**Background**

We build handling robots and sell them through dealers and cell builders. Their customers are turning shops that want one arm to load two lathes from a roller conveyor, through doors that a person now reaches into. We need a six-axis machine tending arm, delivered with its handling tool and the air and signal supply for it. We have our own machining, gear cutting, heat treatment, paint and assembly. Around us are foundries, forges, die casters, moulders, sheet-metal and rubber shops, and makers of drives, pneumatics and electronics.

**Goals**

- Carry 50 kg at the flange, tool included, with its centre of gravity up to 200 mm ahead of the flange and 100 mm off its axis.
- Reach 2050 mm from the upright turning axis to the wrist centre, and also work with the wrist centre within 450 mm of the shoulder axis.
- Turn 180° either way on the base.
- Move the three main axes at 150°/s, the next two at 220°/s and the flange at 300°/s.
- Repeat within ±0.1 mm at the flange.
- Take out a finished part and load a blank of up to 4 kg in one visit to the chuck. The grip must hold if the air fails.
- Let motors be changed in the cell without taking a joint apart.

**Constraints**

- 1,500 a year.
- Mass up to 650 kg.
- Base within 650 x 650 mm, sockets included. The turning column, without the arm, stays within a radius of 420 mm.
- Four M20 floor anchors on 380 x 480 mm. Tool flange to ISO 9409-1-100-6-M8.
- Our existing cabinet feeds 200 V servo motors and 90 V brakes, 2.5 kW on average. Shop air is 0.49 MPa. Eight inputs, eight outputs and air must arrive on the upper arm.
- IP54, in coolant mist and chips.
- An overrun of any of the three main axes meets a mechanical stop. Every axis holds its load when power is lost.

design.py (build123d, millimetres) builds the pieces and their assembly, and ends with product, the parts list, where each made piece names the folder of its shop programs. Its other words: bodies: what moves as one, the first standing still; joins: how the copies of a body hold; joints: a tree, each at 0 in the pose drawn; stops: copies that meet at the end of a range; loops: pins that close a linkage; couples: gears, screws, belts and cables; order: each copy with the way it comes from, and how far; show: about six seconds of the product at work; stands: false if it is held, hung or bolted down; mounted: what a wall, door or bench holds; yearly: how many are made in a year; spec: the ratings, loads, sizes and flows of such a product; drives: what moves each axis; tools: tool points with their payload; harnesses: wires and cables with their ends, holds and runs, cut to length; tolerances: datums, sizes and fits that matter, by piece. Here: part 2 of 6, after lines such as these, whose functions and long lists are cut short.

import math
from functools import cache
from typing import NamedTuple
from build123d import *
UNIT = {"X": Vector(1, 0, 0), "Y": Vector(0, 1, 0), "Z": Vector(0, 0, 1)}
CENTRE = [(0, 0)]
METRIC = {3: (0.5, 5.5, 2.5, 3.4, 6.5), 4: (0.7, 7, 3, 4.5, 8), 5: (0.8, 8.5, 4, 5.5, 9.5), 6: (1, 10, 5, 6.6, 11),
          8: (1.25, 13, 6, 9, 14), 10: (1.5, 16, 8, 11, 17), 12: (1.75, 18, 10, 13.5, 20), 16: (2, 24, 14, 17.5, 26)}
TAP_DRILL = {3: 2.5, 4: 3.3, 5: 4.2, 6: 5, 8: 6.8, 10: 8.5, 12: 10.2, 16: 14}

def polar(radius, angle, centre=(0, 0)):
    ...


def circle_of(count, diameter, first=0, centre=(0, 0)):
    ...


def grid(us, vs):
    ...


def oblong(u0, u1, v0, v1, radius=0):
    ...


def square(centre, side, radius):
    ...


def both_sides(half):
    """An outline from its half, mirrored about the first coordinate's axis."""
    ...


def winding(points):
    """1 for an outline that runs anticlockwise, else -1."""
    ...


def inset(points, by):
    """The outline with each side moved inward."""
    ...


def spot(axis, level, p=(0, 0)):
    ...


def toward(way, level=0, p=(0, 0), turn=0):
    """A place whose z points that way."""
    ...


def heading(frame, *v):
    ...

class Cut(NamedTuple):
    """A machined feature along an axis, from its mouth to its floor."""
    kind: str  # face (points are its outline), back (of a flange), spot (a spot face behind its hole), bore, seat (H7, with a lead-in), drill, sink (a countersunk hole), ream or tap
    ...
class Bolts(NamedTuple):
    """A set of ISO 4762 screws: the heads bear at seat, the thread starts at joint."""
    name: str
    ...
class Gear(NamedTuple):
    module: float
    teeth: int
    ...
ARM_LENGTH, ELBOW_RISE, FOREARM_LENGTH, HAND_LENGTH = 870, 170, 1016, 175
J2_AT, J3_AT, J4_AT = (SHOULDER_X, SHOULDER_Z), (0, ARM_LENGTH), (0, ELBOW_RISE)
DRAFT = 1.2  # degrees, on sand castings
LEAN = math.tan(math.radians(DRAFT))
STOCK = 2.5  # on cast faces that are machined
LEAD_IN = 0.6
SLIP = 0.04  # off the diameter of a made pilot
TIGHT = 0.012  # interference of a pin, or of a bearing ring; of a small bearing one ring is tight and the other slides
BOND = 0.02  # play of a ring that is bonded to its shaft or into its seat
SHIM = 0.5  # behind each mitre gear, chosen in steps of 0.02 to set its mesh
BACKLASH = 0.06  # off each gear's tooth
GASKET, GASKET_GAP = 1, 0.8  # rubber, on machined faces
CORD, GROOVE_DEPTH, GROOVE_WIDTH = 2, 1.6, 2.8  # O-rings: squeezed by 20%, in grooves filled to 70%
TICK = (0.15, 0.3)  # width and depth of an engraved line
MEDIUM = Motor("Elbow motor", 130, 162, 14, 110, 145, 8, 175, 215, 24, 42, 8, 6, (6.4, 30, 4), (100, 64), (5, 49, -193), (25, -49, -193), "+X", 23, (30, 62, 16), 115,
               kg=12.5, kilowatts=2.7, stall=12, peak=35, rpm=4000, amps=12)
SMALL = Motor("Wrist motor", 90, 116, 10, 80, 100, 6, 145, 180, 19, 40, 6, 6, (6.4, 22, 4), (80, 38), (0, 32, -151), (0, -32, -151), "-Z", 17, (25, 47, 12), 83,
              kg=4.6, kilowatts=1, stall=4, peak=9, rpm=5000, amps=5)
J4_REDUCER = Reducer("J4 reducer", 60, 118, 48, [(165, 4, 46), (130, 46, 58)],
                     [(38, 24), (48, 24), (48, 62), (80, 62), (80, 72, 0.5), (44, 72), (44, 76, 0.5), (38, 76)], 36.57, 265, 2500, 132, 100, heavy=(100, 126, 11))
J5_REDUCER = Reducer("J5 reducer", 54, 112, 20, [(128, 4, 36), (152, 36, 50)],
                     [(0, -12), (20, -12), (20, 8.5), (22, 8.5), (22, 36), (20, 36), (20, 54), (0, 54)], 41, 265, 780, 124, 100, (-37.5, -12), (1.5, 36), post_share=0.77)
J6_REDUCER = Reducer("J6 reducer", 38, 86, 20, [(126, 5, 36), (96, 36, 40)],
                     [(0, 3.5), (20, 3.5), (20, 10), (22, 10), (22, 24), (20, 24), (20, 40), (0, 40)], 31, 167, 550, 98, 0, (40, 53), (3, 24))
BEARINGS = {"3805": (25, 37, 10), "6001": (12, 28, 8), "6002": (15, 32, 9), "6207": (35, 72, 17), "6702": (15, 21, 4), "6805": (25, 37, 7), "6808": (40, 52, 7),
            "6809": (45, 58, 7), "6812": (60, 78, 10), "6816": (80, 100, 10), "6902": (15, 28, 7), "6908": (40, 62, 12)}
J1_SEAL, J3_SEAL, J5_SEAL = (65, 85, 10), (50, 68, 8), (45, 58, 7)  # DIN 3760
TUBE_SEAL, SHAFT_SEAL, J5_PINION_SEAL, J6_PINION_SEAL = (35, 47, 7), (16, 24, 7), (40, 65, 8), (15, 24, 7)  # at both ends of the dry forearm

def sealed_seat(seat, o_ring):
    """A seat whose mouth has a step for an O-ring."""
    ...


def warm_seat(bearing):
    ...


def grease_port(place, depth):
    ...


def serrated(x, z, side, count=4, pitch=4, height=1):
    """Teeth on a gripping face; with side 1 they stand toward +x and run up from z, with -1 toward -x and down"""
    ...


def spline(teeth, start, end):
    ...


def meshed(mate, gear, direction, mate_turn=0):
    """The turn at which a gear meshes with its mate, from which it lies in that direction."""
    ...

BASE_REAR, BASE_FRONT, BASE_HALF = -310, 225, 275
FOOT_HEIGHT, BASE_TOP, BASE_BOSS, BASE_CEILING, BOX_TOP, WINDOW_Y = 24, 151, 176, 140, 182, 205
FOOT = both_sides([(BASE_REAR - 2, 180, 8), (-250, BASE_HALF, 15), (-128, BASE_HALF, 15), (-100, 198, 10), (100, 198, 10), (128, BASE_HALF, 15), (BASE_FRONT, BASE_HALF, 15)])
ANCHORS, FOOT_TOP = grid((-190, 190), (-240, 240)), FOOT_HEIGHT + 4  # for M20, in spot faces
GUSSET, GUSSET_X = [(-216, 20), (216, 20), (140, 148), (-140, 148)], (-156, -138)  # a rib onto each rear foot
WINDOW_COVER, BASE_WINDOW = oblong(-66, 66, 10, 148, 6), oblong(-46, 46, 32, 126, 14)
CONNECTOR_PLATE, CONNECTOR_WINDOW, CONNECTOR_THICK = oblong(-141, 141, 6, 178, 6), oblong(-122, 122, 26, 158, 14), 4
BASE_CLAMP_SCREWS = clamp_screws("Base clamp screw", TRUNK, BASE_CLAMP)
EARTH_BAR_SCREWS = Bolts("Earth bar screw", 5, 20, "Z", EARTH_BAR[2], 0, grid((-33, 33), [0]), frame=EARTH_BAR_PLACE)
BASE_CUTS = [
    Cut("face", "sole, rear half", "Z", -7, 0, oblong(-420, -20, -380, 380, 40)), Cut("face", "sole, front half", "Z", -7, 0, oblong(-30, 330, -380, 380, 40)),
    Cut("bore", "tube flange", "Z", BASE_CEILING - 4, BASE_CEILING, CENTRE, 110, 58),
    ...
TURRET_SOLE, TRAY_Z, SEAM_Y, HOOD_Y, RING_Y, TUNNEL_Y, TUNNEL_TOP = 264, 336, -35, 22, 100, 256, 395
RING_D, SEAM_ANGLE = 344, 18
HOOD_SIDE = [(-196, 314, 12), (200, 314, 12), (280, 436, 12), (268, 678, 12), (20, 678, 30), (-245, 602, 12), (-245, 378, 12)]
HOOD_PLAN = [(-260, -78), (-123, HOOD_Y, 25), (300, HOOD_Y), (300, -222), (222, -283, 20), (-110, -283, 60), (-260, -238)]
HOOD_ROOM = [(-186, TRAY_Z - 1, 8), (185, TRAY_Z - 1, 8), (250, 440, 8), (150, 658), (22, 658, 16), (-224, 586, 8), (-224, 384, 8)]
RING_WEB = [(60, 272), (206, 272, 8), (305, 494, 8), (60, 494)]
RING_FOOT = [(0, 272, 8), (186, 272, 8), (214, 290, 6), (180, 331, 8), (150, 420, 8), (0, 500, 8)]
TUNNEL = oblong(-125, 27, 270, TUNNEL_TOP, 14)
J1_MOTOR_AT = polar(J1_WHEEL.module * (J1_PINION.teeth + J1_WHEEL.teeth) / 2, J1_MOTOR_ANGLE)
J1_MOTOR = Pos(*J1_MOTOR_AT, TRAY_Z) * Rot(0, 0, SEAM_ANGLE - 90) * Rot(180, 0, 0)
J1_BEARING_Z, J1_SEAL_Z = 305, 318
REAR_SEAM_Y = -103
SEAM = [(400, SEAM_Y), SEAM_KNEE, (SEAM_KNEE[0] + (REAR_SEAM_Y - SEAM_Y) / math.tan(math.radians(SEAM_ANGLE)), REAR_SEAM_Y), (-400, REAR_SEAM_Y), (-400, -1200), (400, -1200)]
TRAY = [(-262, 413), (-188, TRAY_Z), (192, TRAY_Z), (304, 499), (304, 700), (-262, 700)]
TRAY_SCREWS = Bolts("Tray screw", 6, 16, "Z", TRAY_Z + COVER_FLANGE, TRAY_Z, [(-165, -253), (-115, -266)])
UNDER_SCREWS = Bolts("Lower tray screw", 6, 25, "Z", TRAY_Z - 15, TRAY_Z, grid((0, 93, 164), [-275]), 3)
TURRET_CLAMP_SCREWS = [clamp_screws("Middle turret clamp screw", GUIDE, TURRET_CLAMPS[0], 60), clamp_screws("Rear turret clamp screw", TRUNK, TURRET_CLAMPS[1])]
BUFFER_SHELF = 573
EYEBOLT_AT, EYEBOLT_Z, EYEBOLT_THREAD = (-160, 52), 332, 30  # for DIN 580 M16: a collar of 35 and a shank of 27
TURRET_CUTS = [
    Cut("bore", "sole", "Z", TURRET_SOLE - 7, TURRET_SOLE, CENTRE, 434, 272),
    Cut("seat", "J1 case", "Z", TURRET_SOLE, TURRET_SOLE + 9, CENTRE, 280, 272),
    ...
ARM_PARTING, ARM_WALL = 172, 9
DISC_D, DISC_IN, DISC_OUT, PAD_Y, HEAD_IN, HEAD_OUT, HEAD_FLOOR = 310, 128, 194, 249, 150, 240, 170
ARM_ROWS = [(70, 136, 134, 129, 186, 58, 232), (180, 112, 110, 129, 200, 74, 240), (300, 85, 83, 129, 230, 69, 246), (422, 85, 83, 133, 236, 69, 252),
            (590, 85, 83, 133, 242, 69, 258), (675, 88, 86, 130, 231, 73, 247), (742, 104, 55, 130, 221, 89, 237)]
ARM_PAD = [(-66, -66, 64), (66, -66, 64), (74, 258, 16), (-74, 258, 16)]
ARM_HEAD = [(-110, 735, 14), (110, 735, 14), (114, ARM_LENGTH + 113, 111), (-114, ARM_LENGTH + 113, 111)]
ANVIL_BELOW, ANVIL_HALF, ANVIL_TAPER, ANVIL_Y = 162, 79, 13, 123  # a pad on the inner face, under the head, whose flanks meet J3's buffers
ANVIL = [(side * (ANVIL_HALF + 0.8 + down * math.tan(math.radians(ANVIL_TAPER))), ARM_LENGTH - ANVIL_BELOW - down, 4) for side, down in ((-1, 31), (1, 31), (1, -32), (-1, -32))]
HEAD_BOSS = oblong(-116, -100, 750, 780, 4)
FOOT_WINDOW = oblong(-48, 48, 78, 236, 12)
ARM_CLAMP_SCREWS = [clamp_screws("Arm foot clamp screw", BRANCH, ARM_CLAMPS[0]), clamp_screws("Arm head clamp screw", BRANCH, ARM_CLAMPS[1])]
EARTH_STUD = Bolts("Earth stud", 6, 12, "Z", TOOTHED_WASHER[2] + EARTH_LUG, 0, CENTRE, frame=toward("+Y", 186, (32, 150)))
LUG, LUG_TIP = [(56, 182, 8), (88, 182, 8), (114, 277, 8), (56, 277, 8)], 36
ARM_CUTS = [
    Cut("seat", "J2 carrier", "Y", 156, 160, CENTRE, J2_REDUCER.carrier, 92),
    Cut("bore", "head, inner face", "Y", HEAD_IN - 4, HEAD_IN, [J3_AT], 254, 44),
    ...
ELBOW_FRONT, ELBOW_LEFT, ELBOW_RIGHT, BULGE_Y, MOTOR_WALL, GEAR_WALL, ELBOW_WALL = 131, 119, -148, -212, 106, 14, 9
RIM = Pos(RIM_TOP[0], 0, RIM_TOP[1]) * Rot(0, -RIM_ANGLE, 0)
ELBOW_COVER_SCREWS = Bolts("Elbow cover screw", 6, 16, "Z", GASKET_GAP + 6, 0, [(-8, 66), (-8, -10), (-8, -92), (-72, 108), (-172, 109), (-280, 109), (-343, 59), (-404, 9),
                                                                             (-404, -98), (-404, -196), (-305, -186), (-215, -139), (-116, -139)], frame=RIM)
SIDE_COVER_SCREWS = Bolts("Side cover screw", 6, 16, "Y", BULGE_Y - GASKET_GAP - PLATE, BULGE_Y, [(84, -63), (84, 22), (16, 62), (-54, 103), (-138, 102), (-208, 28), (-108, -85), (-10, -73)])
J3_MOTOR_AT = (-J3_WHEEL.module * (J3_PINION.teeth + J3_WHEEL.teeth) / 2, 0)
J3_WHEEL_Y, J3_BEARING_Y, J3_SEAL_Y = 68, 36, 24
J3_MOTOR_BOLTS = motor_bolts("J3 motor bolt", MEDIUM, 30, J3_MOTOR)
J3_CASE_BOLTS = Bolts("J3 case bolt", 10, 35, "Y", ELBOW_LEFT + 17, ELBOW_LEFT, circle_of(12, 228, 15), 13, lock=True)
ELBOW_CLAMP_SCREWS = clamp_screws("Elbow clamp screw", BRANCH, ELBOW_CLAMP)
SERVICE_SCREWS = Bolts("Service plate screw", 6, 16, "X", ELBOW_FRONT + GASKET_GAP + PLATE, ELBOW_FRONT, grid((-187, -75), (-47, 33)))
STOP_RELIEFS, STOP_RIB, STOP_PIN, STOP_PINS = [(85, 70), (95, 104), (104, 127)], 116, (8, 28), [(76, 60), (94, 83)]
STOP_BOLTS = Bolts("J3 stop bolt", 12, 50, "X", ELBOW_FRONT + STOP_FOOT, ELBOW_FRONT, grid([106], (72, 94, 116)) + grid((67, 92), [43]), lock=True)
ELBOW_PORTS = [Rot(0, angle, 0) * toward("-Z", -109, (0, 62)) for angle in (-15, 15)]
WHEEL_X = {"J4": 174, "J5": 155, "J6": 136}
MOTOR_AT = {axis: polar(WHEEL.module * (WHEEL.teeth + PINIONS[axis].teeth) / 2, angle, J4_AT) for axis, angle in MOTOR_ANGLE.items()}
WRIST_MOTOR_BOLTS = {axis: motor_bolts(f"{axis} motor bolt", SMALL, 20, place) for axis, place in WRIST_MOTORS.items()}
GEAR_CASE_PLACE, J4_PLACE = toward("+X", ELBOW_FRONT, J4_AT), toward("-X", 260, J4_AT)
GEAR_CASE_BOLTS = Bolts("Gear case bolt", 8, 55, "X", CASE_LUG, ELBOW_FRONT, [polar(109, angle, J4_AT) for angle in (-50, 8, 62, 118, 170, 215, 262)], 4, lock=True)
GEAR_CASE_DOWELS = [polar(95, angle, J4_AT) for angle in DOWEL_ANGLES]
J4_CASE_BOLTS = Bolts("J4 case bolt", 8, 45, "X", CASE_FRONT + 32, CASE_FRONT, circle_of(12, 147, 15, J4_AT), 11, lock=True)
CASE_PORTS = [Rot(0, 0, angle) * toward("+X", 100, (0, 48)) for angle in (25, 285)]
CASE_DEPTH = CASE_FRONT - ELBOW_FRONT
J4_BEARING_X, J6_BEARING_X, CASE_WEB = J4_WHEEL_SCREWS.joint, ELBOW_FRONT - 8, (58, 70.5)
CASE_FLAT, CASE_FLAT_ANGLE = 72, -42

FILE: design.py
GEAR_CASE_CUTS = [
    Cut("face", "joint face", "Z", -7, 0, oblong(-220, 220, -220, 220, 32)),
    Cut("ream", "dowels", "Z", 0, 9, [(y, z - ELBOW_RISE) for y, z in GEAR_CASE_DOWELS], 6),
    Cut("bore", "web", "Z", CASE_WEB[0] - 4, CASE_WEB[0], CENTRE, 2 * CASE_FLAT - 6, 94),
    Cut("bore", "J4 pinion relief", "Z", CASE_WEB[0] - 4, CASE_WEB[0], [(MOTOR_AT["J4"][0], MOTOR_AT["J4"][1] - ELBOW_RISE)], 42),
    Cut("seat", "J4 wheel bearing", "Z", CASE_WEB[0], J4_BEARING_X + BEARINGS["6816"][2] - ELBOW_FRONT, CENTRE, BEARINGS["6816"][1] - TIGHT, 94),
    Cut("face", "reducer face", "Z", CASE_DEPTH + 7, CASE_DEPTH, oblong(-200, 200, -200, 200, 32)),
    Cut("seat", "J4 case", "Z", CASE_DEPTH, CASE_WEB[1], CENTRE, 130, 94), Cut("drill", "grease ways", "Z", CASE_WEB[1], CASE_WEB[0] - 1, circle_of(4, 116), 9),
    *J4_CASE_BOLTS.of(GEAR_CASE_PLACE).tapped(), *GEAR_CASE_BOLTS.of(GEAR_CASE_PLACE).cleared(),
    *[Cut("tap", "grease port", "Z", 1, -20, CENTRE, 8, frame=place) for place in CASE_PORTS],
]

BOX_Y, BOX_OUTLINE, BOX_DEPTH, BOX_SHEET = ELBOW_RIGHT - 6, (-200, 168, 190, 410), 52, 3
BOX_BOLTS = Bolts("Valve box bolt", 8, 16, "Y", BOX_Y - BOX_SHEET, BOX_Y, grid((48, 104), (207, 227)), lock=True)
ELBOW_CUTS = [
    Cut("bore", "J3 ring", "Y", ELBOW_LEFT + 7, ELBOW_LEFT, CENTRE, 270, 192),
    Cut("seat", "J3 case", "Y", ELBOW_LEFT, ELBOW_LEFT - 30, CENTRE, 199, 192),
    Cut("seat", "centre gear bearing", "Y", J3_BEARING_Y + 11, J3_BEARING_Y, CENTRE, warm_seat("6812"), 56),
    Cut("seat", "tube seal", "Y", J3_BEARING_Y, J3_SEAL_Y, CENTRE, J3_SEAL[1], 56), *J3_CASE_BOLTS.tapped(),
    Cut("face", "side cover rim", "Y", BULGE_Y - 7, BULGE_Y, oblong(-320, 230, -200, 210, 32)), *SIDE_COVER_SCREWS.tapped(),
    Cut("face", "box pads", "Y", BOX_Y - 4, BOX_Y, oblong(-80, 210, 172, 300, 20)), *BOX_BOLTS.tapped(),
    Cut("tap", "equipment holes", "Y", BOX_Y - 1, BOX_Y + 9, grid((20, 110), [122]), 8),
    Cut("face", "J3 motor pad", "Y", GEAR_WALL - 4, GEAR_WALL, square(J3_MOTOR_AT, 136, 32)),
    Cut("seat", "J3 motor pilot", "Y", GEAR_WALL, GEAR_WALL + 5, [J3_MOTOR_AT], MEDIUM.pilot, 66), *J3_MOTOR_BOLTS.tapped(),
    Cut("face", "front", "X", ELBOW_FRONT + 7, ELBOW_FRONT, oblong(-310, 220, -170, 400, 40)),
    Cut("seat", "J6 wheel bearing", "X", ELBOW_FRONT, J6_BEARING_X, [J4_AT], BEARINGS["3805"][1] + BOND), Cut("bore", "bearing relief", "X", J6_BEARING_X, J6_BEARING_X - 1, [J4_AT], 33),
    Cut("bore", "pinion holes", "X", ELBOW_FRONT, MOTOR_WALL - 4, list(MOTOR_AT.values()), 43),
    Cut("ream", "dowels", "X", ELBOW_FRONT, ELBOW_FRONT - 8, GEAR_CASE_DOWELS, 6),
    *GEAR_CASE_BOLTS.tapped(), *SERVICE_SCREWS.tapped(), *STOP_BOLTS.tapped(), Cut("drill", "stop pins", "X", ELBOW_FRONT, ELBOW_FRONT - STOP_PIN[1] / 2, STOP_PINS, STOP_PIN[0]),
    *[Cut("face", f"{axis} motor pad", "X", MOTOR_WALL - 4, MOTOR_WALL, square(at, 102, 32)) for axis, at in MOTOR_AT.items()],
    Cut("seat", "wrist motor pilots", "X", MOTOR_WALL, MOTOR_WALL + 4, list(MOTOR_AT.values()), SMALL.pilot, 43),
    *[cut for bolts in WRIST_MOTOR_BOLTS.values() for cut in bolts.tapped()],
    Cut("face", "cover rim", "Z", 12, 0, oblong(-520, 120, -320, 220, 32), frame=RIM), *ELBOW_COVER_SCREWS.tapped(),
    *ELBOW_CLAMP_SCREWS.tapped(), *[Cut("tap", "grease port", "Z", 1, -17, CENTRE, 8, frame=place) for place in ELBOW_PORTS],
]

# ---------------------------------------------------------------- forearm and its shafts

ROOT_X, ROOT_END, TUBE_END, NECK_X, FLANGE_X, WRIST_X = 291, 316, 742, 795, 846, 864
ROOT_D, ROOT_PILOT, TUBE_D, NECK_D, PAD_Z, PADS_X = 165, 110, 122, 80, 66, (387, 725)
J4_CARRIER, ADAPTER_PLACE = toward("-X", 260), toward("+X", 258)
ADAPTER = [(TUBE_SEAL[1], 2, 0.5), (J4_REDUCER.carrier, 2), (J4_REDUCER.carrier, 0, 0.5), (ROOT_D, 0, 1), (ROOT_D, 33, 1), (ROOT_PILOT - SLIP, 33), (ROOT_PILOT - SLIP, 40, 1),
           (60, 40, 0.5), (60, 20), (40, 14), (40, 10), (TUBE_SEAL[1], 10)]
J4_CARRIER_BOLTS = Bolts("J4 carrier bolt", 8, 35, "X", 280, 260, circle_of(12, 86, 15), 19, lock=True)
# The gear case's grease passes the web and the discs, and leaves through carrier and adapter
J4_WAY = Rot(0, 0, 210) * Pos(36, 0, ADAPTER[0][1])
J4_OUTLET = Rot(J4_WAY.orientation) * toward("+X", ROOT_D / 2, (0, 13))
ROOT_BOLTS = Bolts("Forearm bolt", 8, 45, "X", ROOT_END, ROOT_X, circle_of(10, 148, 90), lock=True)
WRIST_BOLTS = Bolts("Wrist bolt", 8, 30, "X", FLANGE_X, WRIST_X, circle_of(8, 102, 22.5), lock=True)
WRIST_WASHER = (8.4, 15, 2)  # hardened, in a spot face: 185 MPa on the aluminium at 18 kN
# The wrist's rear bearing stands out of its seat as the flange's pilot. The forearm's seat is deeper, so the flange's faces close first;
# a shim of 0.34 to 0.78, chosen by measure, leaves the outer ring no more than its float, which is 0.01 of backlash
BEARING_PROUD, RING_FLOAT = 4, 0.02
PILOT_FLOOR = WRIST_X - BEARING_PROUD - RING_FLOAT - SHIM
RAIL_THICK = 8
RAIL = [(345, -52, 3), (715, -52, 10), (866, -110, 3), (871, -98, 3), (743, -40, 5), (743, 60, 4), (707, 60, 4), (707, -39, 4),
        (405, -39, 4), (405, 58, 4), (369, 58, 4), (369, -39, 4), (345, -39, 3)]
RAIL_SCREWS = Bolts("Rail screw", 8, 20, "Z", PAD_Z + RAIL_THICK, PAD_Z, grid(PADS_X, (-22, 22)), lock=True)
FOREARM_CUTS = [
    Cut("bore", "root face", "X", ROOT_X - 7, ROOT_X, CENTRE, ROOT_D + 6, 100),
    *sealed_seat(Cut("seat", "adapter pilot", "X", ROOT_X, ROOT_X + 8, CENTRE, ROOT_PILOT, 100), ROOT_PILOT),
    Cut("back", "root flange", "X", ROOT_END + 6, ROOT_END, CENTRE, ROOT_D + 6, 133), Cut("drill", "forearm bolts", "X", ROOT_X, ROOT_END + 0.5, ROOT_BOLTS.points, 9),
    Cut("bore", "wrist face", "X", WRIST_X + 7, WRIST_X, CENTRE, TUBE_D + 6, 60), Cut("seat", "bearing pilot", "X", WRIST_X, PILOT_FLOOR, CENTRE, 72, 60),
    Cut("drill", "wrist bolts", "X", WRIST_X, FLANGE_X - 0.5, WRIST_BOLTS.points, 10), Cut("spot", "wrist bolts", "X", FLANGE_X - 2, FLANGE_X + WRIST_WASHER[2], WRIST_BOLTS.points, 15.6, 10),
    Cut("face", "rail pads", "Z", PAD_Z + 4, PAD_Z, oblong(335, 800, -120, 120, 20)), *RAIL_SCREWS.tapped(),
]
SPLINE, BIG_SPLINE, SPLINE_LENGTH, RUN_OUT = 12, 30, 14, 11  # teeth of module 1
COUPLING_X = 830  # where the long shafts meet the wrist's pinions
SHAFT_X = {"J5": WHEEL_X["J5"] + 10, "J6": J6_BEARING_X + 1}
WHEEL_END = {"J5": 36, "J6": 26}
SHAFT_FLOAT = 1  # a long shaft's shoulder meets its own wheel, and its tip its own pinion


def drive_shaft(axis, teeth, seal, inside, land):
    """Profile and splines of a long shaft. Each spline ends in a neck for the hob. Its tips are smaller than the seal's free lip and leave room for a fitting sleeve,
    from which a cone of 18 degrees leads the lip onto the ground land."""
    d, length = teeth + 2, COUPLING_X - 0.5 - SHAFT_X[axis]
    shoulder, front = WHEEL_X[axis] + WHEEL_END[axis] + SHAFT_FLOAT - SHAFT_X[axis], length - SPLINE_LENGTH
    rear, tips, neck, stock, cone = shoulder - RUN_OUT, d - 0.1, d - 5, seal[0] + 1, 1.5 * (seal[0] - d)
    return ([(tips, 0, 0.5), (tips, rear), (neck, rear), (neck, shoulder), (d, shoulder), (seal[0], shoulder + cone), (seal[0], land), (stock, land), (stock, front - RUN_OUT),
             (neck, front - RUN_OUT), (neck, front), (tips, front), (tips, length, 0.5), (inside[0][0], length), *inside], [spline(teeth, 0, rear), spline(teeth, front, length)])


LAND_END = {"J5": 110, "J6": 54}
J5_SHAFT = drive_shaft("J5", BIG_SPLINE, TUBE_SEAL, [(22, 8), (SHAFT_SEAL[1], 8), (SHAFT_SEAL[1], 0, 0.5)], LAND_END["J5"])
J6_SHAFT = drive_shaft("J6", SPLINE, SHAFT_SEAL, [(0, 0)], LAND_END["J6"])
COUPLING_LENGTH = 2 * (SPLINE_LENGTH + RUN_OUT)

# ---------------------------------------------------------------- wrist

WRIST_FACE = WRIST_X - FOREARM_LENGTH
REAR_SEAT_FLOOR = WRIST_FACE + BEARINGS["6207"][2] - BEARING_PROUD
FRONT_BEARING_X, FRONT_FLOAT = -50, 1  # the J5 pinion's front bearing floats, and follows the shim at the rear one
FRONT_SEAT_FLOOR = FRONT_BEARING_X + BEARINGS["6908"][2] + FRONT_FLOAT
CLIP_GROOVE = (-156, -157.9)  # takes the J5 pinion's circlip behind the thickest shim
TAIL = COUPLING_X - FOREARM_LENGTH
BARREL_D, BARREL_LEFT, DISC_Y, RING_OUT, LEG_IN, LEG_FLOOR, LEG_OUT, CROSS_X, NOSE_X = 96, 46, -64, -98, 48, 70, 100, 87, 121
NECK_ROWS = [(-134, 47, 47, 42), (-112, 44, 38, 26), (-20, 43, 37, 22)]  # x, half width, half height, corner
J5_PLACE, J6_PLACE = toward("-Y", DISC_Y + 2), toward("-X", 157)
# At 36 kN each, on a greasy face, the carrier's bolts hold 1037 N m of the 768 that the motor can give; two pins bear 1680 N m more in a crash
J5_CARRIER_BOLTS = Bolts("J5 carrier bolt", 10, 60, "Y", DISC_Y + 2 - J5_REDUCER.level(0.82), DISC_Y + 2,
                         [polar(40, post + step) for post in (60, 180, 300) for step in (-12.5, 12.5)], lock=True)
CARRIER_PIN, CARRIER_PINS = (8, 20), [polar(40, angle) for angle in (100, 260)]
J5_CASE_BOLTS = Bolts("J5 case bolt", 6, 25, "Y", RING_OUT - 14, RING_OUT, circle_of(12, 140, 15), lock=True)
J6_CASE_BOLTS = Bolts("J6 case bolt", 6, 35, "X", NOSE_X + 24, NOSE_X, circle_of(10, 111, 18), 8, lock=True)
J5_COVER_RING = J5_REDUCER.case[1][0]
J5_COVER = [(153, GROOVE_DEPTH), (J5_COVER_RING + 2 * GROOVE_WIDTH, GROOVE_DEPTH), (J5_COVER_RING + 2 * GROOVE_WIDTH, 0), (180, 0, 0.5), (180, 8, 1), (160, 8), (160, 24, 3),
            (100, 27), (0, 27), (0, 20.5), (153, 20.5)]
J5_COVER_PLACE = toward("-Y", RING_OUT)
J5_COVER_SCREWS = Bolts("J5 cover screw", 5, 16, "Y", RING_OUT - 8, RING_OUT, circle_of(6, 169.5))
LEG = both_sides([(-47, 47, 46), (100, 47, 30), (129, 30, 10), (140, 0, 12)])
WRIST_COVER_THICK = 6
WRIST_COVER_SCREWS = Bolts("Wrist cover screw", 5, 16, "Y", LEG_OUT + GASKET_GAP + WRIST_COVER_THICK, LEG_OUT, both_sides([(-41, 0), (-8, 40), (53, 41), (119, 27)]))
WRIST_PLUG, J6_OUTLET = (24, 0), Rot(18, 0, 0) * toward("+Z", 68, (108, 0))
NOSE_D = 128  # leaves a wall of 5 to the spur gears' room
# Meshes and splines lie ahead of the reducers, and leave 2.1 arcmin of play at J5 and 7.3 at J6: 0.055 mm either way at the flange's bolts
MITRE_MODULE, MITRE_FACE, SMALL_MITRE, LARGE_MITRE = 2.5, 8, 16, 22
SPUR = Gear(1.5, 29, 81, 92, BACKLASH)
CROSS_PLACES = [toward("-Y", 0, (x, 0), 180 / SMALL_MITRE) for x in (0, CROSS_X)]
SPUR_PLACES = [place * Rot(180, 0, 0) for place in CROSS_PLACES]
IDLER_PLACE = toward("+Y", 0, (CROSS_X / 2, 0), meshed(SPUR, SPUR, 0, -180 / SMALL_MITRE))
SLEEVE_D, SLEEVE_SEAT = 45, 32
CROSS_SLEEVE = [(SLEEVE_SEAT, 28, 0.5), (SLEEVE_D - BOND, 28, 1), (SLEEVE_D - BOND, LEG_IN - 1), (SLEEVE_D + TIGHT, LEG_IN), (SLEEVE_D + TIGHT, LEG_FLOOR), (66, LEG_FLOOR), (66, 75, 0.5),
                (SLEEVE_SEAT, 75, 0.5), (SLEEVE_SEAT, 61), (28, 61), (28, 38), (SLEEVE_SEAT, 38)]
SLEEVE_SCREWS = Bolts("Sleeve screw", 4, 12, "Y", 75, LEG_FLOOR, [polar(28, angle, (x, 0)) for x in (0, CROSS_X) for angle in (60, 120, 240, 300)], lock=True)
IDLER_SEAT_FLOOR = 65.5
IDLER_STUD = [(6.6, IDLER_SEAT_FLOOR + 0.5), (12 - 0.02, IDLER_SEAT_FLOOR + 0.5, 0.5), (12 - 0.02, LEG_FLOOR), (16, LEG_FLOOR), (16, 82), (12, 82), (12, 89.8, 0.5), (6.6, 89.8)]
IDLER_SCREW = Bolts("Idler screw", 6, 35, "Y", 93, IDLER_SEAT_FLOOR, [(CROSS_X / 2, 0)], lock=True)
# ISO 9409-1-100-6-M8
FLANGE_RECESS = Cut("seat", "recess", "Z", 0, -6, CENTRE, 63)
TOOL_FLANGE = [(0, -18), (J6_REDUCER.carrier, -18), (J6_REDUCER.carrier, -21, 0.5), (125, -21, 0.5), (125, 0, 1), (FLANGE_RECESS.d, 0, 0.5), (FLANGE_RECESS.d, FLANGE_RECESS.floor),
               (0, FLANGE_RECESS.floor)]
FLANGE_BOLTS = Bolts("Flange bolt", 6, 12, "Z", -12.5, -18, circle_of(12, 50, 15), 7, lock=True)
TOOL_BOLTS = Bolts("Tool bolt", 8, 25, "Z", 13, 0, circle_of(6, 100), 10)
TOOL_DOWEL = [(0, 50)]
WRIST_BODY_CUTS = [
    Cut("bore", "forearm face", "X", WRIST_FACE - 7, WRIST_FACE, CENTRE, TUBE_D + 6, 56),
    *sealed_seat(Cut("seat", "rear bearing", "X", WRIST_FACE, REAR_SEAT_FLOOR, CENTRE, 72, 56), BEARINGS["6207"][1]),
    Cut("seat", "pinion seal", "X", REAR_SEAT_FLOOR, -126, CENTRE, J5_PINION_SEAL[1], 56), Cut("seat", "front bearing", "X", -56, FRONT_SEAT_FLOOR, CENTRE, 62, 58),
    Cut("bore", "pinion room", "X", FRONT_SEAT_FLOOR, -18, CENTRE, 61, 58),
    *WRIST_BOLTS._replace(frame=Pos(-FOREARM_LENGTH, 0, 0)).tapped(),
    Cut("bore", "reducer disc", "Y", DISC_Y - 7, DISC_Y, CENTRE, 142, 60), Cut("seat", "J5 carrier", "Y", DISC_Y, DISC_Y + 2, CENTRE, J5_REDUCER.carrier, 60),
    *J5_CARRIER_BOLTS.tapped(), Cut("drill", "carrier pins", "Y", J5_CARRIER_BOLTS.joint, J5_CARRIER_BOLTS.joint + CARRIER_PIN[1] / 2, CARRIER_PINS, CARRIER_PIN[0]),
    Cut("bore", "barrel end", "Y", BARREL_LEFT + 5, BARREL_LEFT, CENTRE, BARREL_D + 6, 50), Cut("seat", "J5 bearing and seal", "Y", BARREL_LEFT, 32, CENTRE, 58 - TIGHT, 50),
]
FORK_CUTS = [
    Cut("bore", "ring face", "Y", RING_OUT - 7, RING_OUT, CENTRE, 186, 120), Cut("seat", "J5 case", "Y", RING_OUT, DISC_Y - 1, CENTRE, 128, 120),
    *J5_CASE_BOLTS.tapped(), *J5_COVER_SCREWS.tapped(),
    Cut("face", "cover rim", "Y", LEG_OUT + 7, LEG_OUT, oblong(-140, 230, -140, 140, 32)),
    Cut("face", "gear room floor", "Y", LEG_FLOOR + 4, LEG_FLOOR, oblong(-34, CROSS_X + 34, -34, 34, 33.5), 20),
    Cut("seat", "trunnion sleeve", "Y", LEG_FLOOR, LEG_IN - 1, CENTRE, SLEEVE_D), Cut("seat", "cross sleeve", "Y", LEG_FLOOR, 10, [(CROSS_X, 0)], SLEEVE_D, 38),
    Cut("seat", "idler stud", "Y", LEG_FLOOR, IDLER_SEAT_FLOOR, IDLER_SCREW.points, 12), *IDLER_SCREW.tapped(), *SLEEVE_SCREWS.tapped(), *WRIST_COVER_SCREWS.tapped(),
    Cut("bore", "nose", "X", 141, NOSE_X, CENTRE, NOSE_D + 2, 54), Cut("seat", "J6 case", "X", NOSE_X, NOSE_X - 5, CENTRE, 96, 54),
    *J6_CASE_BOLTS.tapped(), Cut("bore", "grease port", "Z", 3, 0, CENTRE, 14, frame=J6_OUTLET), *grease_port(J6_OUTLET, 44),
]

# ---------------------------------------------------------------- valve box and grippers

LID_Y, LID_DEPTHS, LID_SHEET = BOX_Y - BOX_DEPTH - BOX_SHEET, (36, 16, 36, 9.5), 1.5
LID_FOAM, CORNER_BAR = 4, 8  # the lid's gasket is squeezed to 3; a square bar is welded into each corner of the box
SPACERS = grid((-182, 150), (250, 394))
SPACER_SCREWS = Bolts("Spacer screw", 5, 12, "Y", BOX_Y, BOX_Y - BOX_SHEET, SPACERS, lock=True)
LID_SCREWS = Bolts("Lid screw", 5, 12, "Y", LID_Y - LID_SHEET, LID_Y, SPACERS)
REGULATORS, PORT_SPREAD, PORT_RING = [(90, 345), (12, 345)], (-8.5, 8.5), (5, 3.55)
REGULATOR_PORTS = [(x + u, z) for x, z in REGULATORS for u in PORT_SPREAD]  # in and out, each with an O-ring in its hole of the sheet
MANIFOLD = (-5, 107, 300, 372, 34)  # x, x, z, z, depth
MANIFOLD_SCREWS = Bolts("Manifold screw", 5, 45, "Y", BOX_Y - BOX_SHEET - MANIFOLD[4], BOX_Y, [(x, z + v) for x, z in REGULATORS for v in (-18, 18)])
BOARD, BOARD_AT, BOARD_LIFT = (80, 96, 1.6), (-112, 318), 8
BOARD_HOLES = grid((-35, 35), (-43, 43))
BOARD_PLACE = toward("-Y", BOX_Y - BOARD_LIFT, BOARD_AT)
BOARD_SCREWS = Bolts("Board screw", 3, 8, "Z", BOARD[2], 0, BOARD_HOLES, frame=BOARD_PLACE)
CONDUIT, TOOL_CABLE = 26, 6.4
BOX_MIDDLE = BOX_Y - 28
CONDUIT_GLAND, AIR_GLAND = toward("-Z", BOX_OUTLINE[2], (136, BOX_MIDDLE)), toward("+X", BOX_OUTLINE[1], (BOX_MIDDLE + 5, 312))
CABLE_GLAND = toward("+X", BOX_OUTLINE[1], (BOX_MIDDLE + 5, 370))
EXHAUST = toward("-Z", BOX_OUTLINE[2], (70, BOX_MIDDLE + 5))  # the valves blow through a hose and a silencer in the box's floor
PRESSURE_SWITCH, PRESSURE_BODY = toward("-Z", MANIFOLD[2], (15, BOX_MIDDLE + 5)), (16, 30)
STRAP_X = -159

# A spigot and a diamond pin locate the block on the adapter, and two sleeves each gripper and each finger
BLOCK_SPIGOT, GRIPPER_SLEEVE, FINGER_SLEEVE = 40, (6.6, 10, 6), (5.4, 8, 5)
TOOL_ADAPTER = [(0, -5), (FLANGE_RECESS.d - SLIP, -5, 1), (FLANGE_RECESS.d - SLIP, 0), (125, 0, 0.5), (125, 22, 1), (BLOCK_SPIGOT - SLIP, 22), (BLOCK_SPIGOT - SLIP, 26, 1), (0, 26)]
BLOCK_Z, BLOCK_HALF, BLOCK_FRONT, SIDE_TILT = (22, 76), 48, 98, 18
BLOCK_REAR = -40
SIDE_GRIPPER = Pos(0, BLOCK_REAR, BLOCK_Z[0]) * Rot(SIDE_TILT, 0, 0)  # its mounting face, on the block's rear
BLOCK = [(BLOCK_REAR, BLOCK_Z[0]), (60, BLOCK_Z[0], 5), (BLOCK_FRONT, 44, 5), (BLOCK_FRONT, BLOCK_Z[1]), (BLOCK_REAR - (BLOCK_Z[1] - BLOCK_Z[0]) * math.tan(math.radians(SIDE_TILT)), BLOCK_Z[1])]
BLOCK_BOLTS = Bolts("Block bolt", 8, 55, "Z", BLOCK_Z[0] + 42, BLOCK_Z[0], grid((-32, 32), (-18, 18)), 13)
CHUCK_D, CHUCK_HEIGHT, JAW_STROKE, PISTON_STROKE = 76, 90, 6, 18
CHUCK = Pos(0, 0, BLOCK_Z[1])
CHUCK_BOLTS = Bolts("Chuck bolt", 6, 90, "Z", BLOCK_Z[1] + 75, BLOCK_Z[1], circle_of(3, 62, 60), 16)
CHUCK_PORTS = Rot(0, 0, 150)  # midway between a bolt and a jaw
JAW_R = 21
THREE_JAWS, TWO_JAWS = ([Rot(0, 0, 360 * k / count) * Pos(JAW_R, 0, CHUCK_HEIGHT) for k in range(count)] for count in (3, 2))
CHUCK_JAWS = [CHUCK * place for place in THREE_JAWS]
SIDE_BODY = (76, 50, 8, 98)  # width, thickness, from, to
SIDE_AXIS = SIDE_GRIPPER * Pos(0, -SIDE_BODY[1] / 2, SIDE_BODY[3] - CHUCK_HEIGHT)
SIDE_JAWS = [SIDE_AXIS * place for place in TWO_JAWS]
SIDE_BOLTS = Bolts("Side gripper bolt", 6, 65, "Y", -SIDE_BODY[1], 0, grid((-30, 30), (23, 46)), frame=SIDE_GRIPPER)
JAW_TOP, FINGER_WIDTH = 6, 16
FINGER = [(-13, 0), (24, 0), *serrated(24, 8, 1), (24, 28, 2), (15, 28, 1), *serrated(15, 31, 1), (15, 49, 1.5), (1.5, 49, 1), *serrated(1.5, 52, 1), (1.5, 70, 1),
          (-13, 70, 2), *serrated(-13, 67, -1)]
FINGER_SCREWS = Bolts("Finger screw", 5, 25, "Z", JAW_TOP + 15, JAW_TOP, grid((-5, 8), [0]), 56, lock=True)
# A switch on each cylinder is taught two places of the piston, open and gripping; jaws that miss the blank run past the second
SWITCH = (8, 30, 7)
SWITCH_SEATS = {"Chuck": Rot(0, 0, 210) * toward("+X", CHUCK_D / 2 - 5, (0, 19)), "Side gripper": toward("+X", SIDE_BODY[0] / 2 - 3, (13, 19))}
SWITCHES = {"Chuck": CHUCK * SWITCH_SEATS["Chuck"], "Side gripper": SIDE_AXIS * SWITCH_SEATS["Side gripper"]}
SWITCH_SCREW = Bolts("Switch screw", 3, 8, "Z", SWITCH[2] - 3, 0, [(0, 7.5)], 3)
COUPLER_HEIGHT, SENSOR_SOCKETS_Z = 42, 34
COUPLER = toward("+Z", BLOCK_Z[1], (0, 74))
COUPLER_SCREWS = Bolts("Coupler screw", 5, 16, "Z", 8, 0, grid((-27, 27), [0]), frame=COUPLER)


# ================================================================ sketches and features

def across(axis, level):
    return {"X": Plane.YZ, "Y": Plane.XZ, "Z": Plane.XY}[axis].offset(-level if axis == "Y" else level)


def corners(sketch, points, size):
    return [v for v in sketch.vertices() if any(p[2:] == (size,) and math.dist(p[:2], (v.X, v.Y)) < 1e-4 for p in points)]


def outline(points, plane=Plane.XY):
    with BuildSketch(plane) as sketch:
        Polygon(*[p[:2] for p in points[::winding(points)]], align=None)
        for radius in sorted({p[2] for p in points if len(p) > 2 and p[2]}):
            fillet(corners(sketch, points, radius), radius)
    return sketch.sketch


def circles(points, diameter, plane):
    with BuildSketch(plane) as sketch:
        with Locations(*[p[:2] for p in points]):
            Circle(diameter / 2)
    return sketch.sketch


def prism(axis, points, a, b, mode=Mode.ADD, frame=Location()):
    return extrude(frame * outline(points, across(axis, min(a, b))), amount=abs(b - a), dir=heading(frame, UNIT[axis]), mode=mode)


def rounds(axis, points, diameter, a, b, mode=Mode.ADD, frame=Location()):
    return extrude(frame * circles(points, diameter, across(axis, min(a, b))), amount=abs(b - a), dir=heading(frame, UNIT[axis]), mode=mode)


def turned(profile, axis="Z", at=(0, 0), mode=Mode.ADD, frame=Location()):
    points = [(p[0] / 2, *p[1:]) for p in profile]
    with BuildSketch(Plane.XZ) as sketch:
        Polygon(*[p[:2] for p in points], align=None)
        for size in sorted({p[2] for p in points if len(p) > 2}):
            chamfer(corners(sketch, points, size), size)
    place = frame * toward("+" + axis, 0, at, 7)
    return revolve(place * sketch.sketch, Axis(place.position, heading(place, 0, 0, 1)), mode=mode)


def ring(bore, diameter, a, b, edge=None):
    return [(d, z, *[edge] * bool(edge and d)) for d, z in ((bore, a), (diameter, a), (diameter, b), (bore, b))]


def boss(axis, at, diameter, root, tip, edge=None, mode=Mode.ADD):
    """A round boss with draft from its root."""
    turned([(0, root), (diameter, root), (diameter - 2 * LEAN * abs(tip - root), tip, *[edge] * bool(edge)), (0, tip)], axis, at, mode)


def drafted(axis, points, a, b, parting=0, edge=0, mode=Mode.ADD):
    """The outline, which lies in the parting, drawn out to a and b with draft; edge rounds both ends."""
    plane = across(axis, parting)
    with BuildPart() as slab:
        for end in (a, b):
            if reach := (spot(axis, end) - plane.origin).dot(plane.z_dir):
                half = Solid.extrude_taper(outline(points).face(), (0, 0, abs(reach)), DRAFT)
                if edge:
                    half = half.fillet(edge, half.edges().group_by(Axis.Z)[-1])
                add(half if reach > 0 else half.mirror(Plane.XY))
    add(plane.location * slab.part, mode=mode)


def leaning(axis, a, b, pull, mode=Mode.INTERSECT):
    """Gives draft to the two ends, at a and b, of a body whose axis lies in the parting."""
    third, = set("XYZ") - {axis, pull}
    reach = min(300, (b - a) / 2 / LEAN - 20)
    wedge = both_sides([(a, 0), (a + reach * LEAN, reach), (b - reach * LEAN, reach), (b, 0)])
    prism(third, wedge if axis < pull else [p[::-1] for p in wedge], -1200, 1200, mode)


def drum(axis, diameter, a, b, pull, at=(0, 0)):
    """A cylinder that lies in the parting."""
    with BuildPart() as part:
        turned(ring(0, diameter, a - 1, b + 1), axis, at)
        leaning(axis, a, b, pull)
    add(part.part)


def faceted(facets, inside, wall=0, radius=0):
    """The convex body behind planes, each through three points; wall moves them in, radius rounds the edges."""
    body = Solid.make_box(900, 900, 900, Plane(Vector(inside) - Vector(450, 450, 450)))
    for a, b, c in ([Vector(p) for p in facet] for facet in facets):
        normal = (b - a).cross(c - a).normalized()
        normal *= math.copysign(1, normal.dot(a - Vector(inside)))
        body = body.split(Plane(a - normal * (wall + radius), z_dir=normal), Keep.BOTTOM)
    return body.offset_3d(None, radius) if radius else body


def swept(cut):
    """What the tools of a cut take away."""
    aside = dict(mode=Mode.PRIVATE, frame=cut.frame)
    if cut.kind == "face":
        return [prism(cut.axis, cut.points, cut.floor, cut.mouth, **aside)]
    if cut.kind == "back":
        return [turned(ring(cut.cored, cut.d, cut.floor, cut.mouth), cut.axis, at, **aside) for at in cut.points]
    if cut.kind == "seat":
        lip = cut.mouth + cut.side * 0.2
        profile = [(0, cut.floor), (cut.d, cut.floor), (cut.d, cut.mouth - cut.side * LEAD_IN), (cut.d + 2 * LEAD_IN + 0.4, lip), (0, lip)]
        return [turned(profile, cut.axis, at, **aside) for at in cut.points]
    if cut.kind == "sink":
        profile = [(0, cut.floor), (cut.d, cut.floor), (cut.d, cut.mouth - cut.side * (cut.cored - cut.d) / 2), (cut.cored, cut.mouth), (0, cut.mouth)]
        return [turned(profile, cut.axis, at, **aside) for at in cut.points]
    holes = [rounds(cut.axis, cut.points, cut.d, cut.floor, cut.mouth, **aside)]
    if cut.kind == "tap":
        holes.append(rounds(cut.axis, cut.points, TAP_DRILL[cut.d], cut.floor, cut.floor - cut.side * 2 * METRIC[cut.d][0], **aside))
    return holes


def machine(cuts):
    """Mills, bores, drills and taps the piece in hand."""
    for kinds in (("face", "back", "spot", "bore"), ("seat",), ("drill", "sink", "ream", "tap")):
        if chips := [solid for cut in cuts if cut.kind in kinds for shape in swept(cut) for solid in shape.solids()]:
            add(chips, mode=Mode.SUBTRACT)


def half_tooth(module, teeth, radius, backlash):
    """Half the angle that an involute tooth of 20 degrees covers at a radius."""
    pressure = math.radians(20)
    here = math.acos(min(1, module * teeth / 2 * math.cos(pressure) / radius))
    return math.degrees((math.pi * module / 2 - backlash) / (module * teeth) + math.tan(pressure) - pressure - math.tan(here) + here)

def flank(gear):
    """Radius and half angle of a tooth, from root to tip."""
    pitch = gear.module * gear.teeth / 2
    root, tip = pitch - 1.25 * gear.module, gear.tip / 2
    low = max(root, pitch * math.cos(math.radians(20)))
    return [(r, half_tooth(gear.module, gear.teeth, r, gear.backlash)) for r in [root] * (low > root + 0.01) + [low + (tip + 0.1 - low) * share for share in (0, 0.12, 0.35, 0.65, 1)]]


def hobbed(gear):
    """Cuts the gaps between the teeth; a tooth lies on +x."""
    rise = flank(gear)
    left, right = [polar(r, a) for r, a in rise], [polar(r, 360 / gear.teeth - a) for r, a in rise]
    with BuildSketch(Plane.XY.offset(gear.start)) as gap:
        with BuildLine():
            for side in (left, right):
                ThreePointArc(*side[-5:-2])
                ThreePointArc(*side[-3:])
            Polyline(*left[-5::-1], *right[:-4])
            Polyline(left[-1], polar(gear.tip / 2 + gear.module, 180 / gear.teeth), right[-1])
        make_face()
    slot = extrude(gap.sketch, amount=gear.end - gear.start, dir=(0, 0, 1), mode=Mode.PRIVATE)
    with PolarLocations(0, gear.teeth):
        add(slot, mode=Mode.SUBTRACT)


def spline_bore(teeth):
    """The outline of a broached hub for a hobbed spline of module 1."""
    rise = [(r, half_tooth(1, teeth, r, 0)) for r in [teeth / 2 + height for height in (-1, -0.25, 0.1, 0.45, 0.8, 1.15)]]
    rise[0] = (rise[0][0], rise[0][1] + 12 / teeth)
    return [polar(r, 360 * k / teeth + side * a) for k in range(teeth) for side, points in ((-1, rise), (1, rise[::-1])) for r, a in points]


def mitre_cone(teeth):
    return MITRE_MODULE * teeth / math.sqrt(2)


def mitre_blank(teeth):
    """Toe and heel of a mitre gear's blank; the cone's apex is the origin, the hub lies toward -z."""
    cone = mitre_cone(teeth)
    return [(round(s * (1 + h * MITRE_MODULE / cone) * math.sqrt(2), 2), round(-s * (1 - h * MITRE_MODULE / cone) / math.sqrt(2), 2))
            for s, h in ((cone - MITRE_FACE, -1.5), (cone - MITRE_FACE, 0.8), (cone, 0.8), (cone, -1.5))]


def mitre_gap(teeth):
    """Rays from the apex through the outline of the gap that lies on +x."""
    cone, rays = mitre_cone(teeth), []
    for h in (-0.95, -0.55, -0.15, 0.3, 0.9):
        around = math.radians(180 / teeth - half_tooth(MITRE_MODULE, teeth * math.sqrt(2), cone + h * MITRE_MODULE, BACKLASH) * math.sqrt(2))
        slope = math.pi / 4 + math.atan(h * MITRE_MODULE / cone)
        ray = Vector(math.sin(slope) * math.cos(around), math.sin(slope) * math.sin(around), -math.cos(slope))
        rays.append(ray / ray.dot(Vector(1, 0, -1).normalized()))
    return rays + [Vector(ray.X, -ray.Y, ray.Z) for ray in reversed(rays)]


def mitre_teeth(teeth):
    cone = mitre_cone(teeth)
    gap = Solid.make_loft([Wire.make_polygon([ray * s for ray in mitre_gap(teeth)]) for s in (cone - MITRE_FACE - 1, cone + 1)], ruled=True)
    with PolarLocations(0, teeth):
        add(gap, mode=Mode.SUBTRACT)


def casting(form, cuts):
    outside, rooms = form
    with BuildPart() as part:
        add(outside)
        for room in rooms:
            add(room, mode=Mode.SUBTRACT)
        machine(cuts)
    return part.part


def turning(profile, cuts=()):
    with BuildPart() as part:
        turned(profile)
        machine(cuts)
    return part.part


class Plate(NamedTuple):
    """A flat piece from z = 0 up: holes are (points, diameter), windows are outlines."""
    edge: list
    thickness: float
    holes: list = []
    windows: list = []
    ticks: list = []  # engraved lines through the origin: length and angle


def plate(sizes):
    with BuildPart() as part:
        prism("Z", sizes.edge, 0, sizes.thickness)
        for points, diameter in sizes.holes:
            with Locations(*[p[:2] for p in points]):
                Hole(diameter / 2)
        for window in sizes.windows:
            prism("Z", window, 0, sizes.thickness, Mode.SUBTRACT)
        for length, angle in sizes.ticks:
            prism("Z", oblong(-length / 2, length / 2, -TICK[0] / 2, TICK[0] / 2), sizes.thickness - TICK[1], sizes.thickness, Mode.SUBTRACT, Rot(0, 0, angle))
    return part.part


def holes_for(bolts):
    return bolts.points, METRIC[bolts.size][3]


# ================================================================ castings: each form is the raw outside and the rooms that cores leave

@cache
def base_form():
    sole = -STOCK
    with BuildPart() as gussets:
        drafted("Z", oblong(*GUSSET_X, -BASE_HALF, BASE_HALF), sole, BASE_TOP, sole)
        prism("X", GUSSET, *GUSSET_X, Mode.INTERSECT)
    with BuildPart() as outside:
        drafted("Z", FOOT, sole, FOOT_TOP, sole, 4)
        boss("Z", (0, 0), 362, sole, BASE_TOP, 6)
        boss("Z", (0, 0), 280, BASE_TOP - 5, BASE_BOSS + STOCK)
        drafted("Z", oblong(-72, 72, -WINDOW_Y - 5.5, WINDOW_Y + 5.5, 5), sole, BASE_TOP + 1, sole)
        drafted("Z", oblong(120, 223, -42, 42, 14), sole, BASE_TOP + 4, sole, 5)
        drafted("Z", oblong(BASE_REAR - 5.5, -228, -184, 184, 5), sole, 124, sole)
        drafted("Z", oblong(BASE_REAR - 5.8, -186, -147, 147, 5), sole, BOX_TOP + STOCK, sole)
        drafted("Z", oblong(-230, -90, -146, 146, 8), sole, BASE_TOP + 2, sole, 3)
        add(gussets.part)
    with BuildPart() as room:
        turned([(0, -10), (326, -10), (326, BASE_CEILING - STOCK, 14), (58, BASE_CEILING - STOCK), (58, 190), (0, 190)])
        prism("X", CONNECTOR_WINDOW, BASE_REAR - 20, -280)
        prism("Y", [(-290, -10), (-60, -10), (-60, 130), (-200, 130, 10), (-204, 160, 10), (-290, 160, 6)], -128, 128)
        prism("X", oblong(-150, 150, -30, 104, 14), -290, -246)  # cores the transport blocks out, to 5 behind their holes
        prism("Y", BASE_WINDOW, -WINDOW_Y - 20, WINDOW_Y + 20)
        prism("Z", oblong(120, 204, -24, 24, 10), -10, 132)
        for screws in (BASE_CLAMP_SCREWS, EARTH_BAR_SCREWS):
            rounds("Z", screws.points, 20, STOCK, -50, Mode.SUBTRACT, screws.frame)
    return outside.part, [room.part]


def make_base():
    return casting(base_form(), BASE_CUTS)


def cover_room(by):
    """What lies on the motor cover's side of its seam, with all faces of the seam moved in."""
    with BuildPart() as room:
        prism("Y", inset(TRAY, by), -330, 0)
        prism("Z", inset(SEAM, by), 200, 800, Mode.INTERSECT)
    return room.part


@cache
def turret_form():
    with BuildPart() as outside:
        drafted("Y", HOOD_SIDE, -290, 40)
        prism("Z", HOOD_PLAN, 200, 800, Mode.INTERSECT)
        drum("Z", 428, TURRET_SOLE - 6, 287, "Y")
        drum("Z", 394, 272, 321, "Y")
        drafted("Y", oblong(-122, 12, 262, 330, 12), -220, 0, edge=5)
        drafted("Y", oblong(-126, 56, 304, 332, 8), -258, 0, edge=4)  # metal under the J1 motor's bolts
        boss("Y", J2_AT, RING_D + 4, 0, RING_Y + STOCK)
        boss("Y", J2_AT, RING_D + 4, 0, SEAM_Y + 1, 5)
        drafted("Y", RING_WEB, SEAM_Y + 2, HOOD_Y + 2)
        drafted("Y", RING_FOOT, 0, RING_Y - 4, edge=3)
        drafted("Y", TUNNEL, 0, TUNNEL_Y + STOCK)
        drafted("Y", oblong(EYEBOLT_AT[0] - 24, EYEBOLT_AT[0] + 44, 308, EYEBOLT_Z + STOCK, 4), -30, EYEBOLT_AT[1] + 22)
        drafted("Y", [(-110, 540, 10), (-10, 500), (-10, BUFFER_SHELF), (-110, BUFFER_SHELF, 5)], 0, 90)
    with BuildPart() as motors:
        add(cover_room(-1))
        prism("Z", oblong(-260, -222, REAR_SEAM_Y, -80), 380, 600, Mode.SUBTRACT)
        rounds("Y", [J2_AT], 296, SEAM_Y - STOCK, 0, Mode.SUBTRACT)
        prism("Z", oblong(-88, 88, -88, 88, 26), -STOCK, 20, Mode.SUBTRACT, J1_MOTOR)
        rounds("Z", TRAY_SCREWS.points + UNDER_SCREWS.points, 24, 320, TRAY_Z + STOCK, Mode.SUBTRACT)
    with BuildPart() as hood:
        prism("Y", HOOD_ROOM, -130, RING_Y - 18)
        prism("Z", [(-260, -96), (-118, 10, 12), (16, 10, 12), (16, RING_Y - 18, 12), (136, RING_Y - 18, 12), (136, 10, 12), (300, 10), (300, -140), (-260, -140)], 200, 800, Mode.INTERSECT)
        rounds("Y", [J2_AT], 298, -200, 200, Mode.SUBTRACT)
        rounds("Y", [J2_AT], RING_D - 8, 60, 200, Mode.SUBTRACT)
        prism("Z", inset(SEAM, 1), 200, 800, Mode.SUBTRACT)
        prism("X", [(0, TRAY_Z - 1), (130, TRAY_Z - 1, 30), (170, 320, 30), (280, 320), (280, 376), (0, 380)], -108, 0)
        for screws in TURRET_CLAMP_SCREWS:
            rounds("Z", screws.points, 20, STOCK, -90, Mode.SUBTRACT, screws.frame)
    with BuildPart() as j1_gears:
        turned([(0, 240), (272, 240), (272, J1_BEARING_Z - 1, 3), (72, J1_BEARING_Z - 1), (72, TRAY_Z + 4), (0, TRAY_Z + 4)])
        turned([(0, 274), (22, 274), (30, 277), (84, 277, 2), (84, TRAY_Z + 6), (0, TRAY_Z + 6)], at=J1_MOTOR_AT)
    with BuildPart() as j2_gears:
        turned([(0, 120), (272, 120), (272, -8, 4), (100, -8), (100, SEAM_Y - 6), (0, SEAM_Y - 6)], "Y", J2_AT)
    return outside.part, [motors.part, hood.part, j1_gears.part, j2_gears.part]


def make_turret():
    return casting(turret_form(), TURRET_CUTS)


def arm_section(row, wall=0):
    z, half, inner_half, inner, shoulder, outer_half, outer = row
    side = [(inner_half, inner, 10), (half, ARM_PARTING), (half - 2, shoulder, 16), (outer_half, outer, 16)]
    points = side + [(-p[0], *p[1:]) for p in reversed(side)]
    return outline(inset(points, wall), Plane.XY.offset(z))


@cache
def arm_form():
    with BuildPart() as outside:
        loft([arm_section(row) for row in ARM_ROWS], ruled=True)
        drafted("Y", oblong(-200, 200, 72, 741), 100, 280, ARM_PARTING, mode=Mode.INTERSECT)
        for side in (-1, 1):
            turned([(0, DISC_OUT - 1), (90, DISC_OUT - 1), (130, 260), (0, 260)], "Y", (side * 118, 52), Mode.SUBTRACT)
        boss("Y", (0, 0), DISC_D, ARM_PARTING, DISC_IN, 2)
        boss("Y", (0, 0), DISC_D, ARM_PARTING, DISC_OUT, 6)
        drafted("Y", ARM_PAD, ARM_PARTING, PAD_Y + STOCK, ARM_PARTING)
        drafted("Y", ARM_HEAD, HEAD_IN - STOCK, HEAD_OUT + STOCK, ARM_PARTING)
        drafted("Y", ANVIL, ANVIL_Y, ARM_PARTING, ARM_PARTING)
        drafted("Y", HEAD_BOSS, HEAD_IN + 6, 190, ARM_PARTING, 2)
        drafted("Y", inset(LUG, -2), LUG_TIP, ARM_PARTING, ARM_PARTING, 4)
        drafted("Y", inset(LUG, -2), ARM_PARTING, ARM_PARTING + 14, ARM_PARTING, 6)
    with BuildPart() as room:
        loft([arm_section(row, ARM_WALL) for row in ARM_ROWS[1:-1]] + [arm_section((730, *ARM_ROWS[-1][1:]), ARM_WALL + 2)], ruled=True)
        prism("Y", [(-48, -48, 47), (48, -48, 47), (48, 236, 12), (-48, 236, 12)], ARM_PARTING + 4, PAD_Y - ARM_WALL)
        rounds("Y", CENTRE, 94, ARM_PARTING + 4, 270)
        prism("Y", FOOT_WINDOW, ARM_PARTING + 4, 270)
        prism("Y", [(-104, 132, 12), (104, 132, 12), (94, 190), (-94, 190)], ARM_PARTING - 2, 190)
        prism("Z", oblong(-70, 70, HEAD_FLOOR + 4, 224, 10), 700, 770)
        prism("Y", inset(ARM_HEAD, 21), HEAD_FLOOR + STOCK, 270)
        rounds("Y", [J3_AT], 44, 130, 180)
        rounds("Y", CENTRE, 92, 140, 180)
        for screws in (*ARM_CLAMP_SCREWS, EARTH_STUD):
            rounds("Z", screws.points, 20, STOCK, -60, Mode.SUBTRACT, screws.frame)
    with BuildPart() as recess:
        add(outside.part)
        turned([(0, 120), (290, 120), (285, 156), (0, 156)], "Y", mode=Mode.SUBTRACT)
    return recess.part, [room.part]


def make_lower_arm():
    return casting(arm_form(), ARM_CUTS)
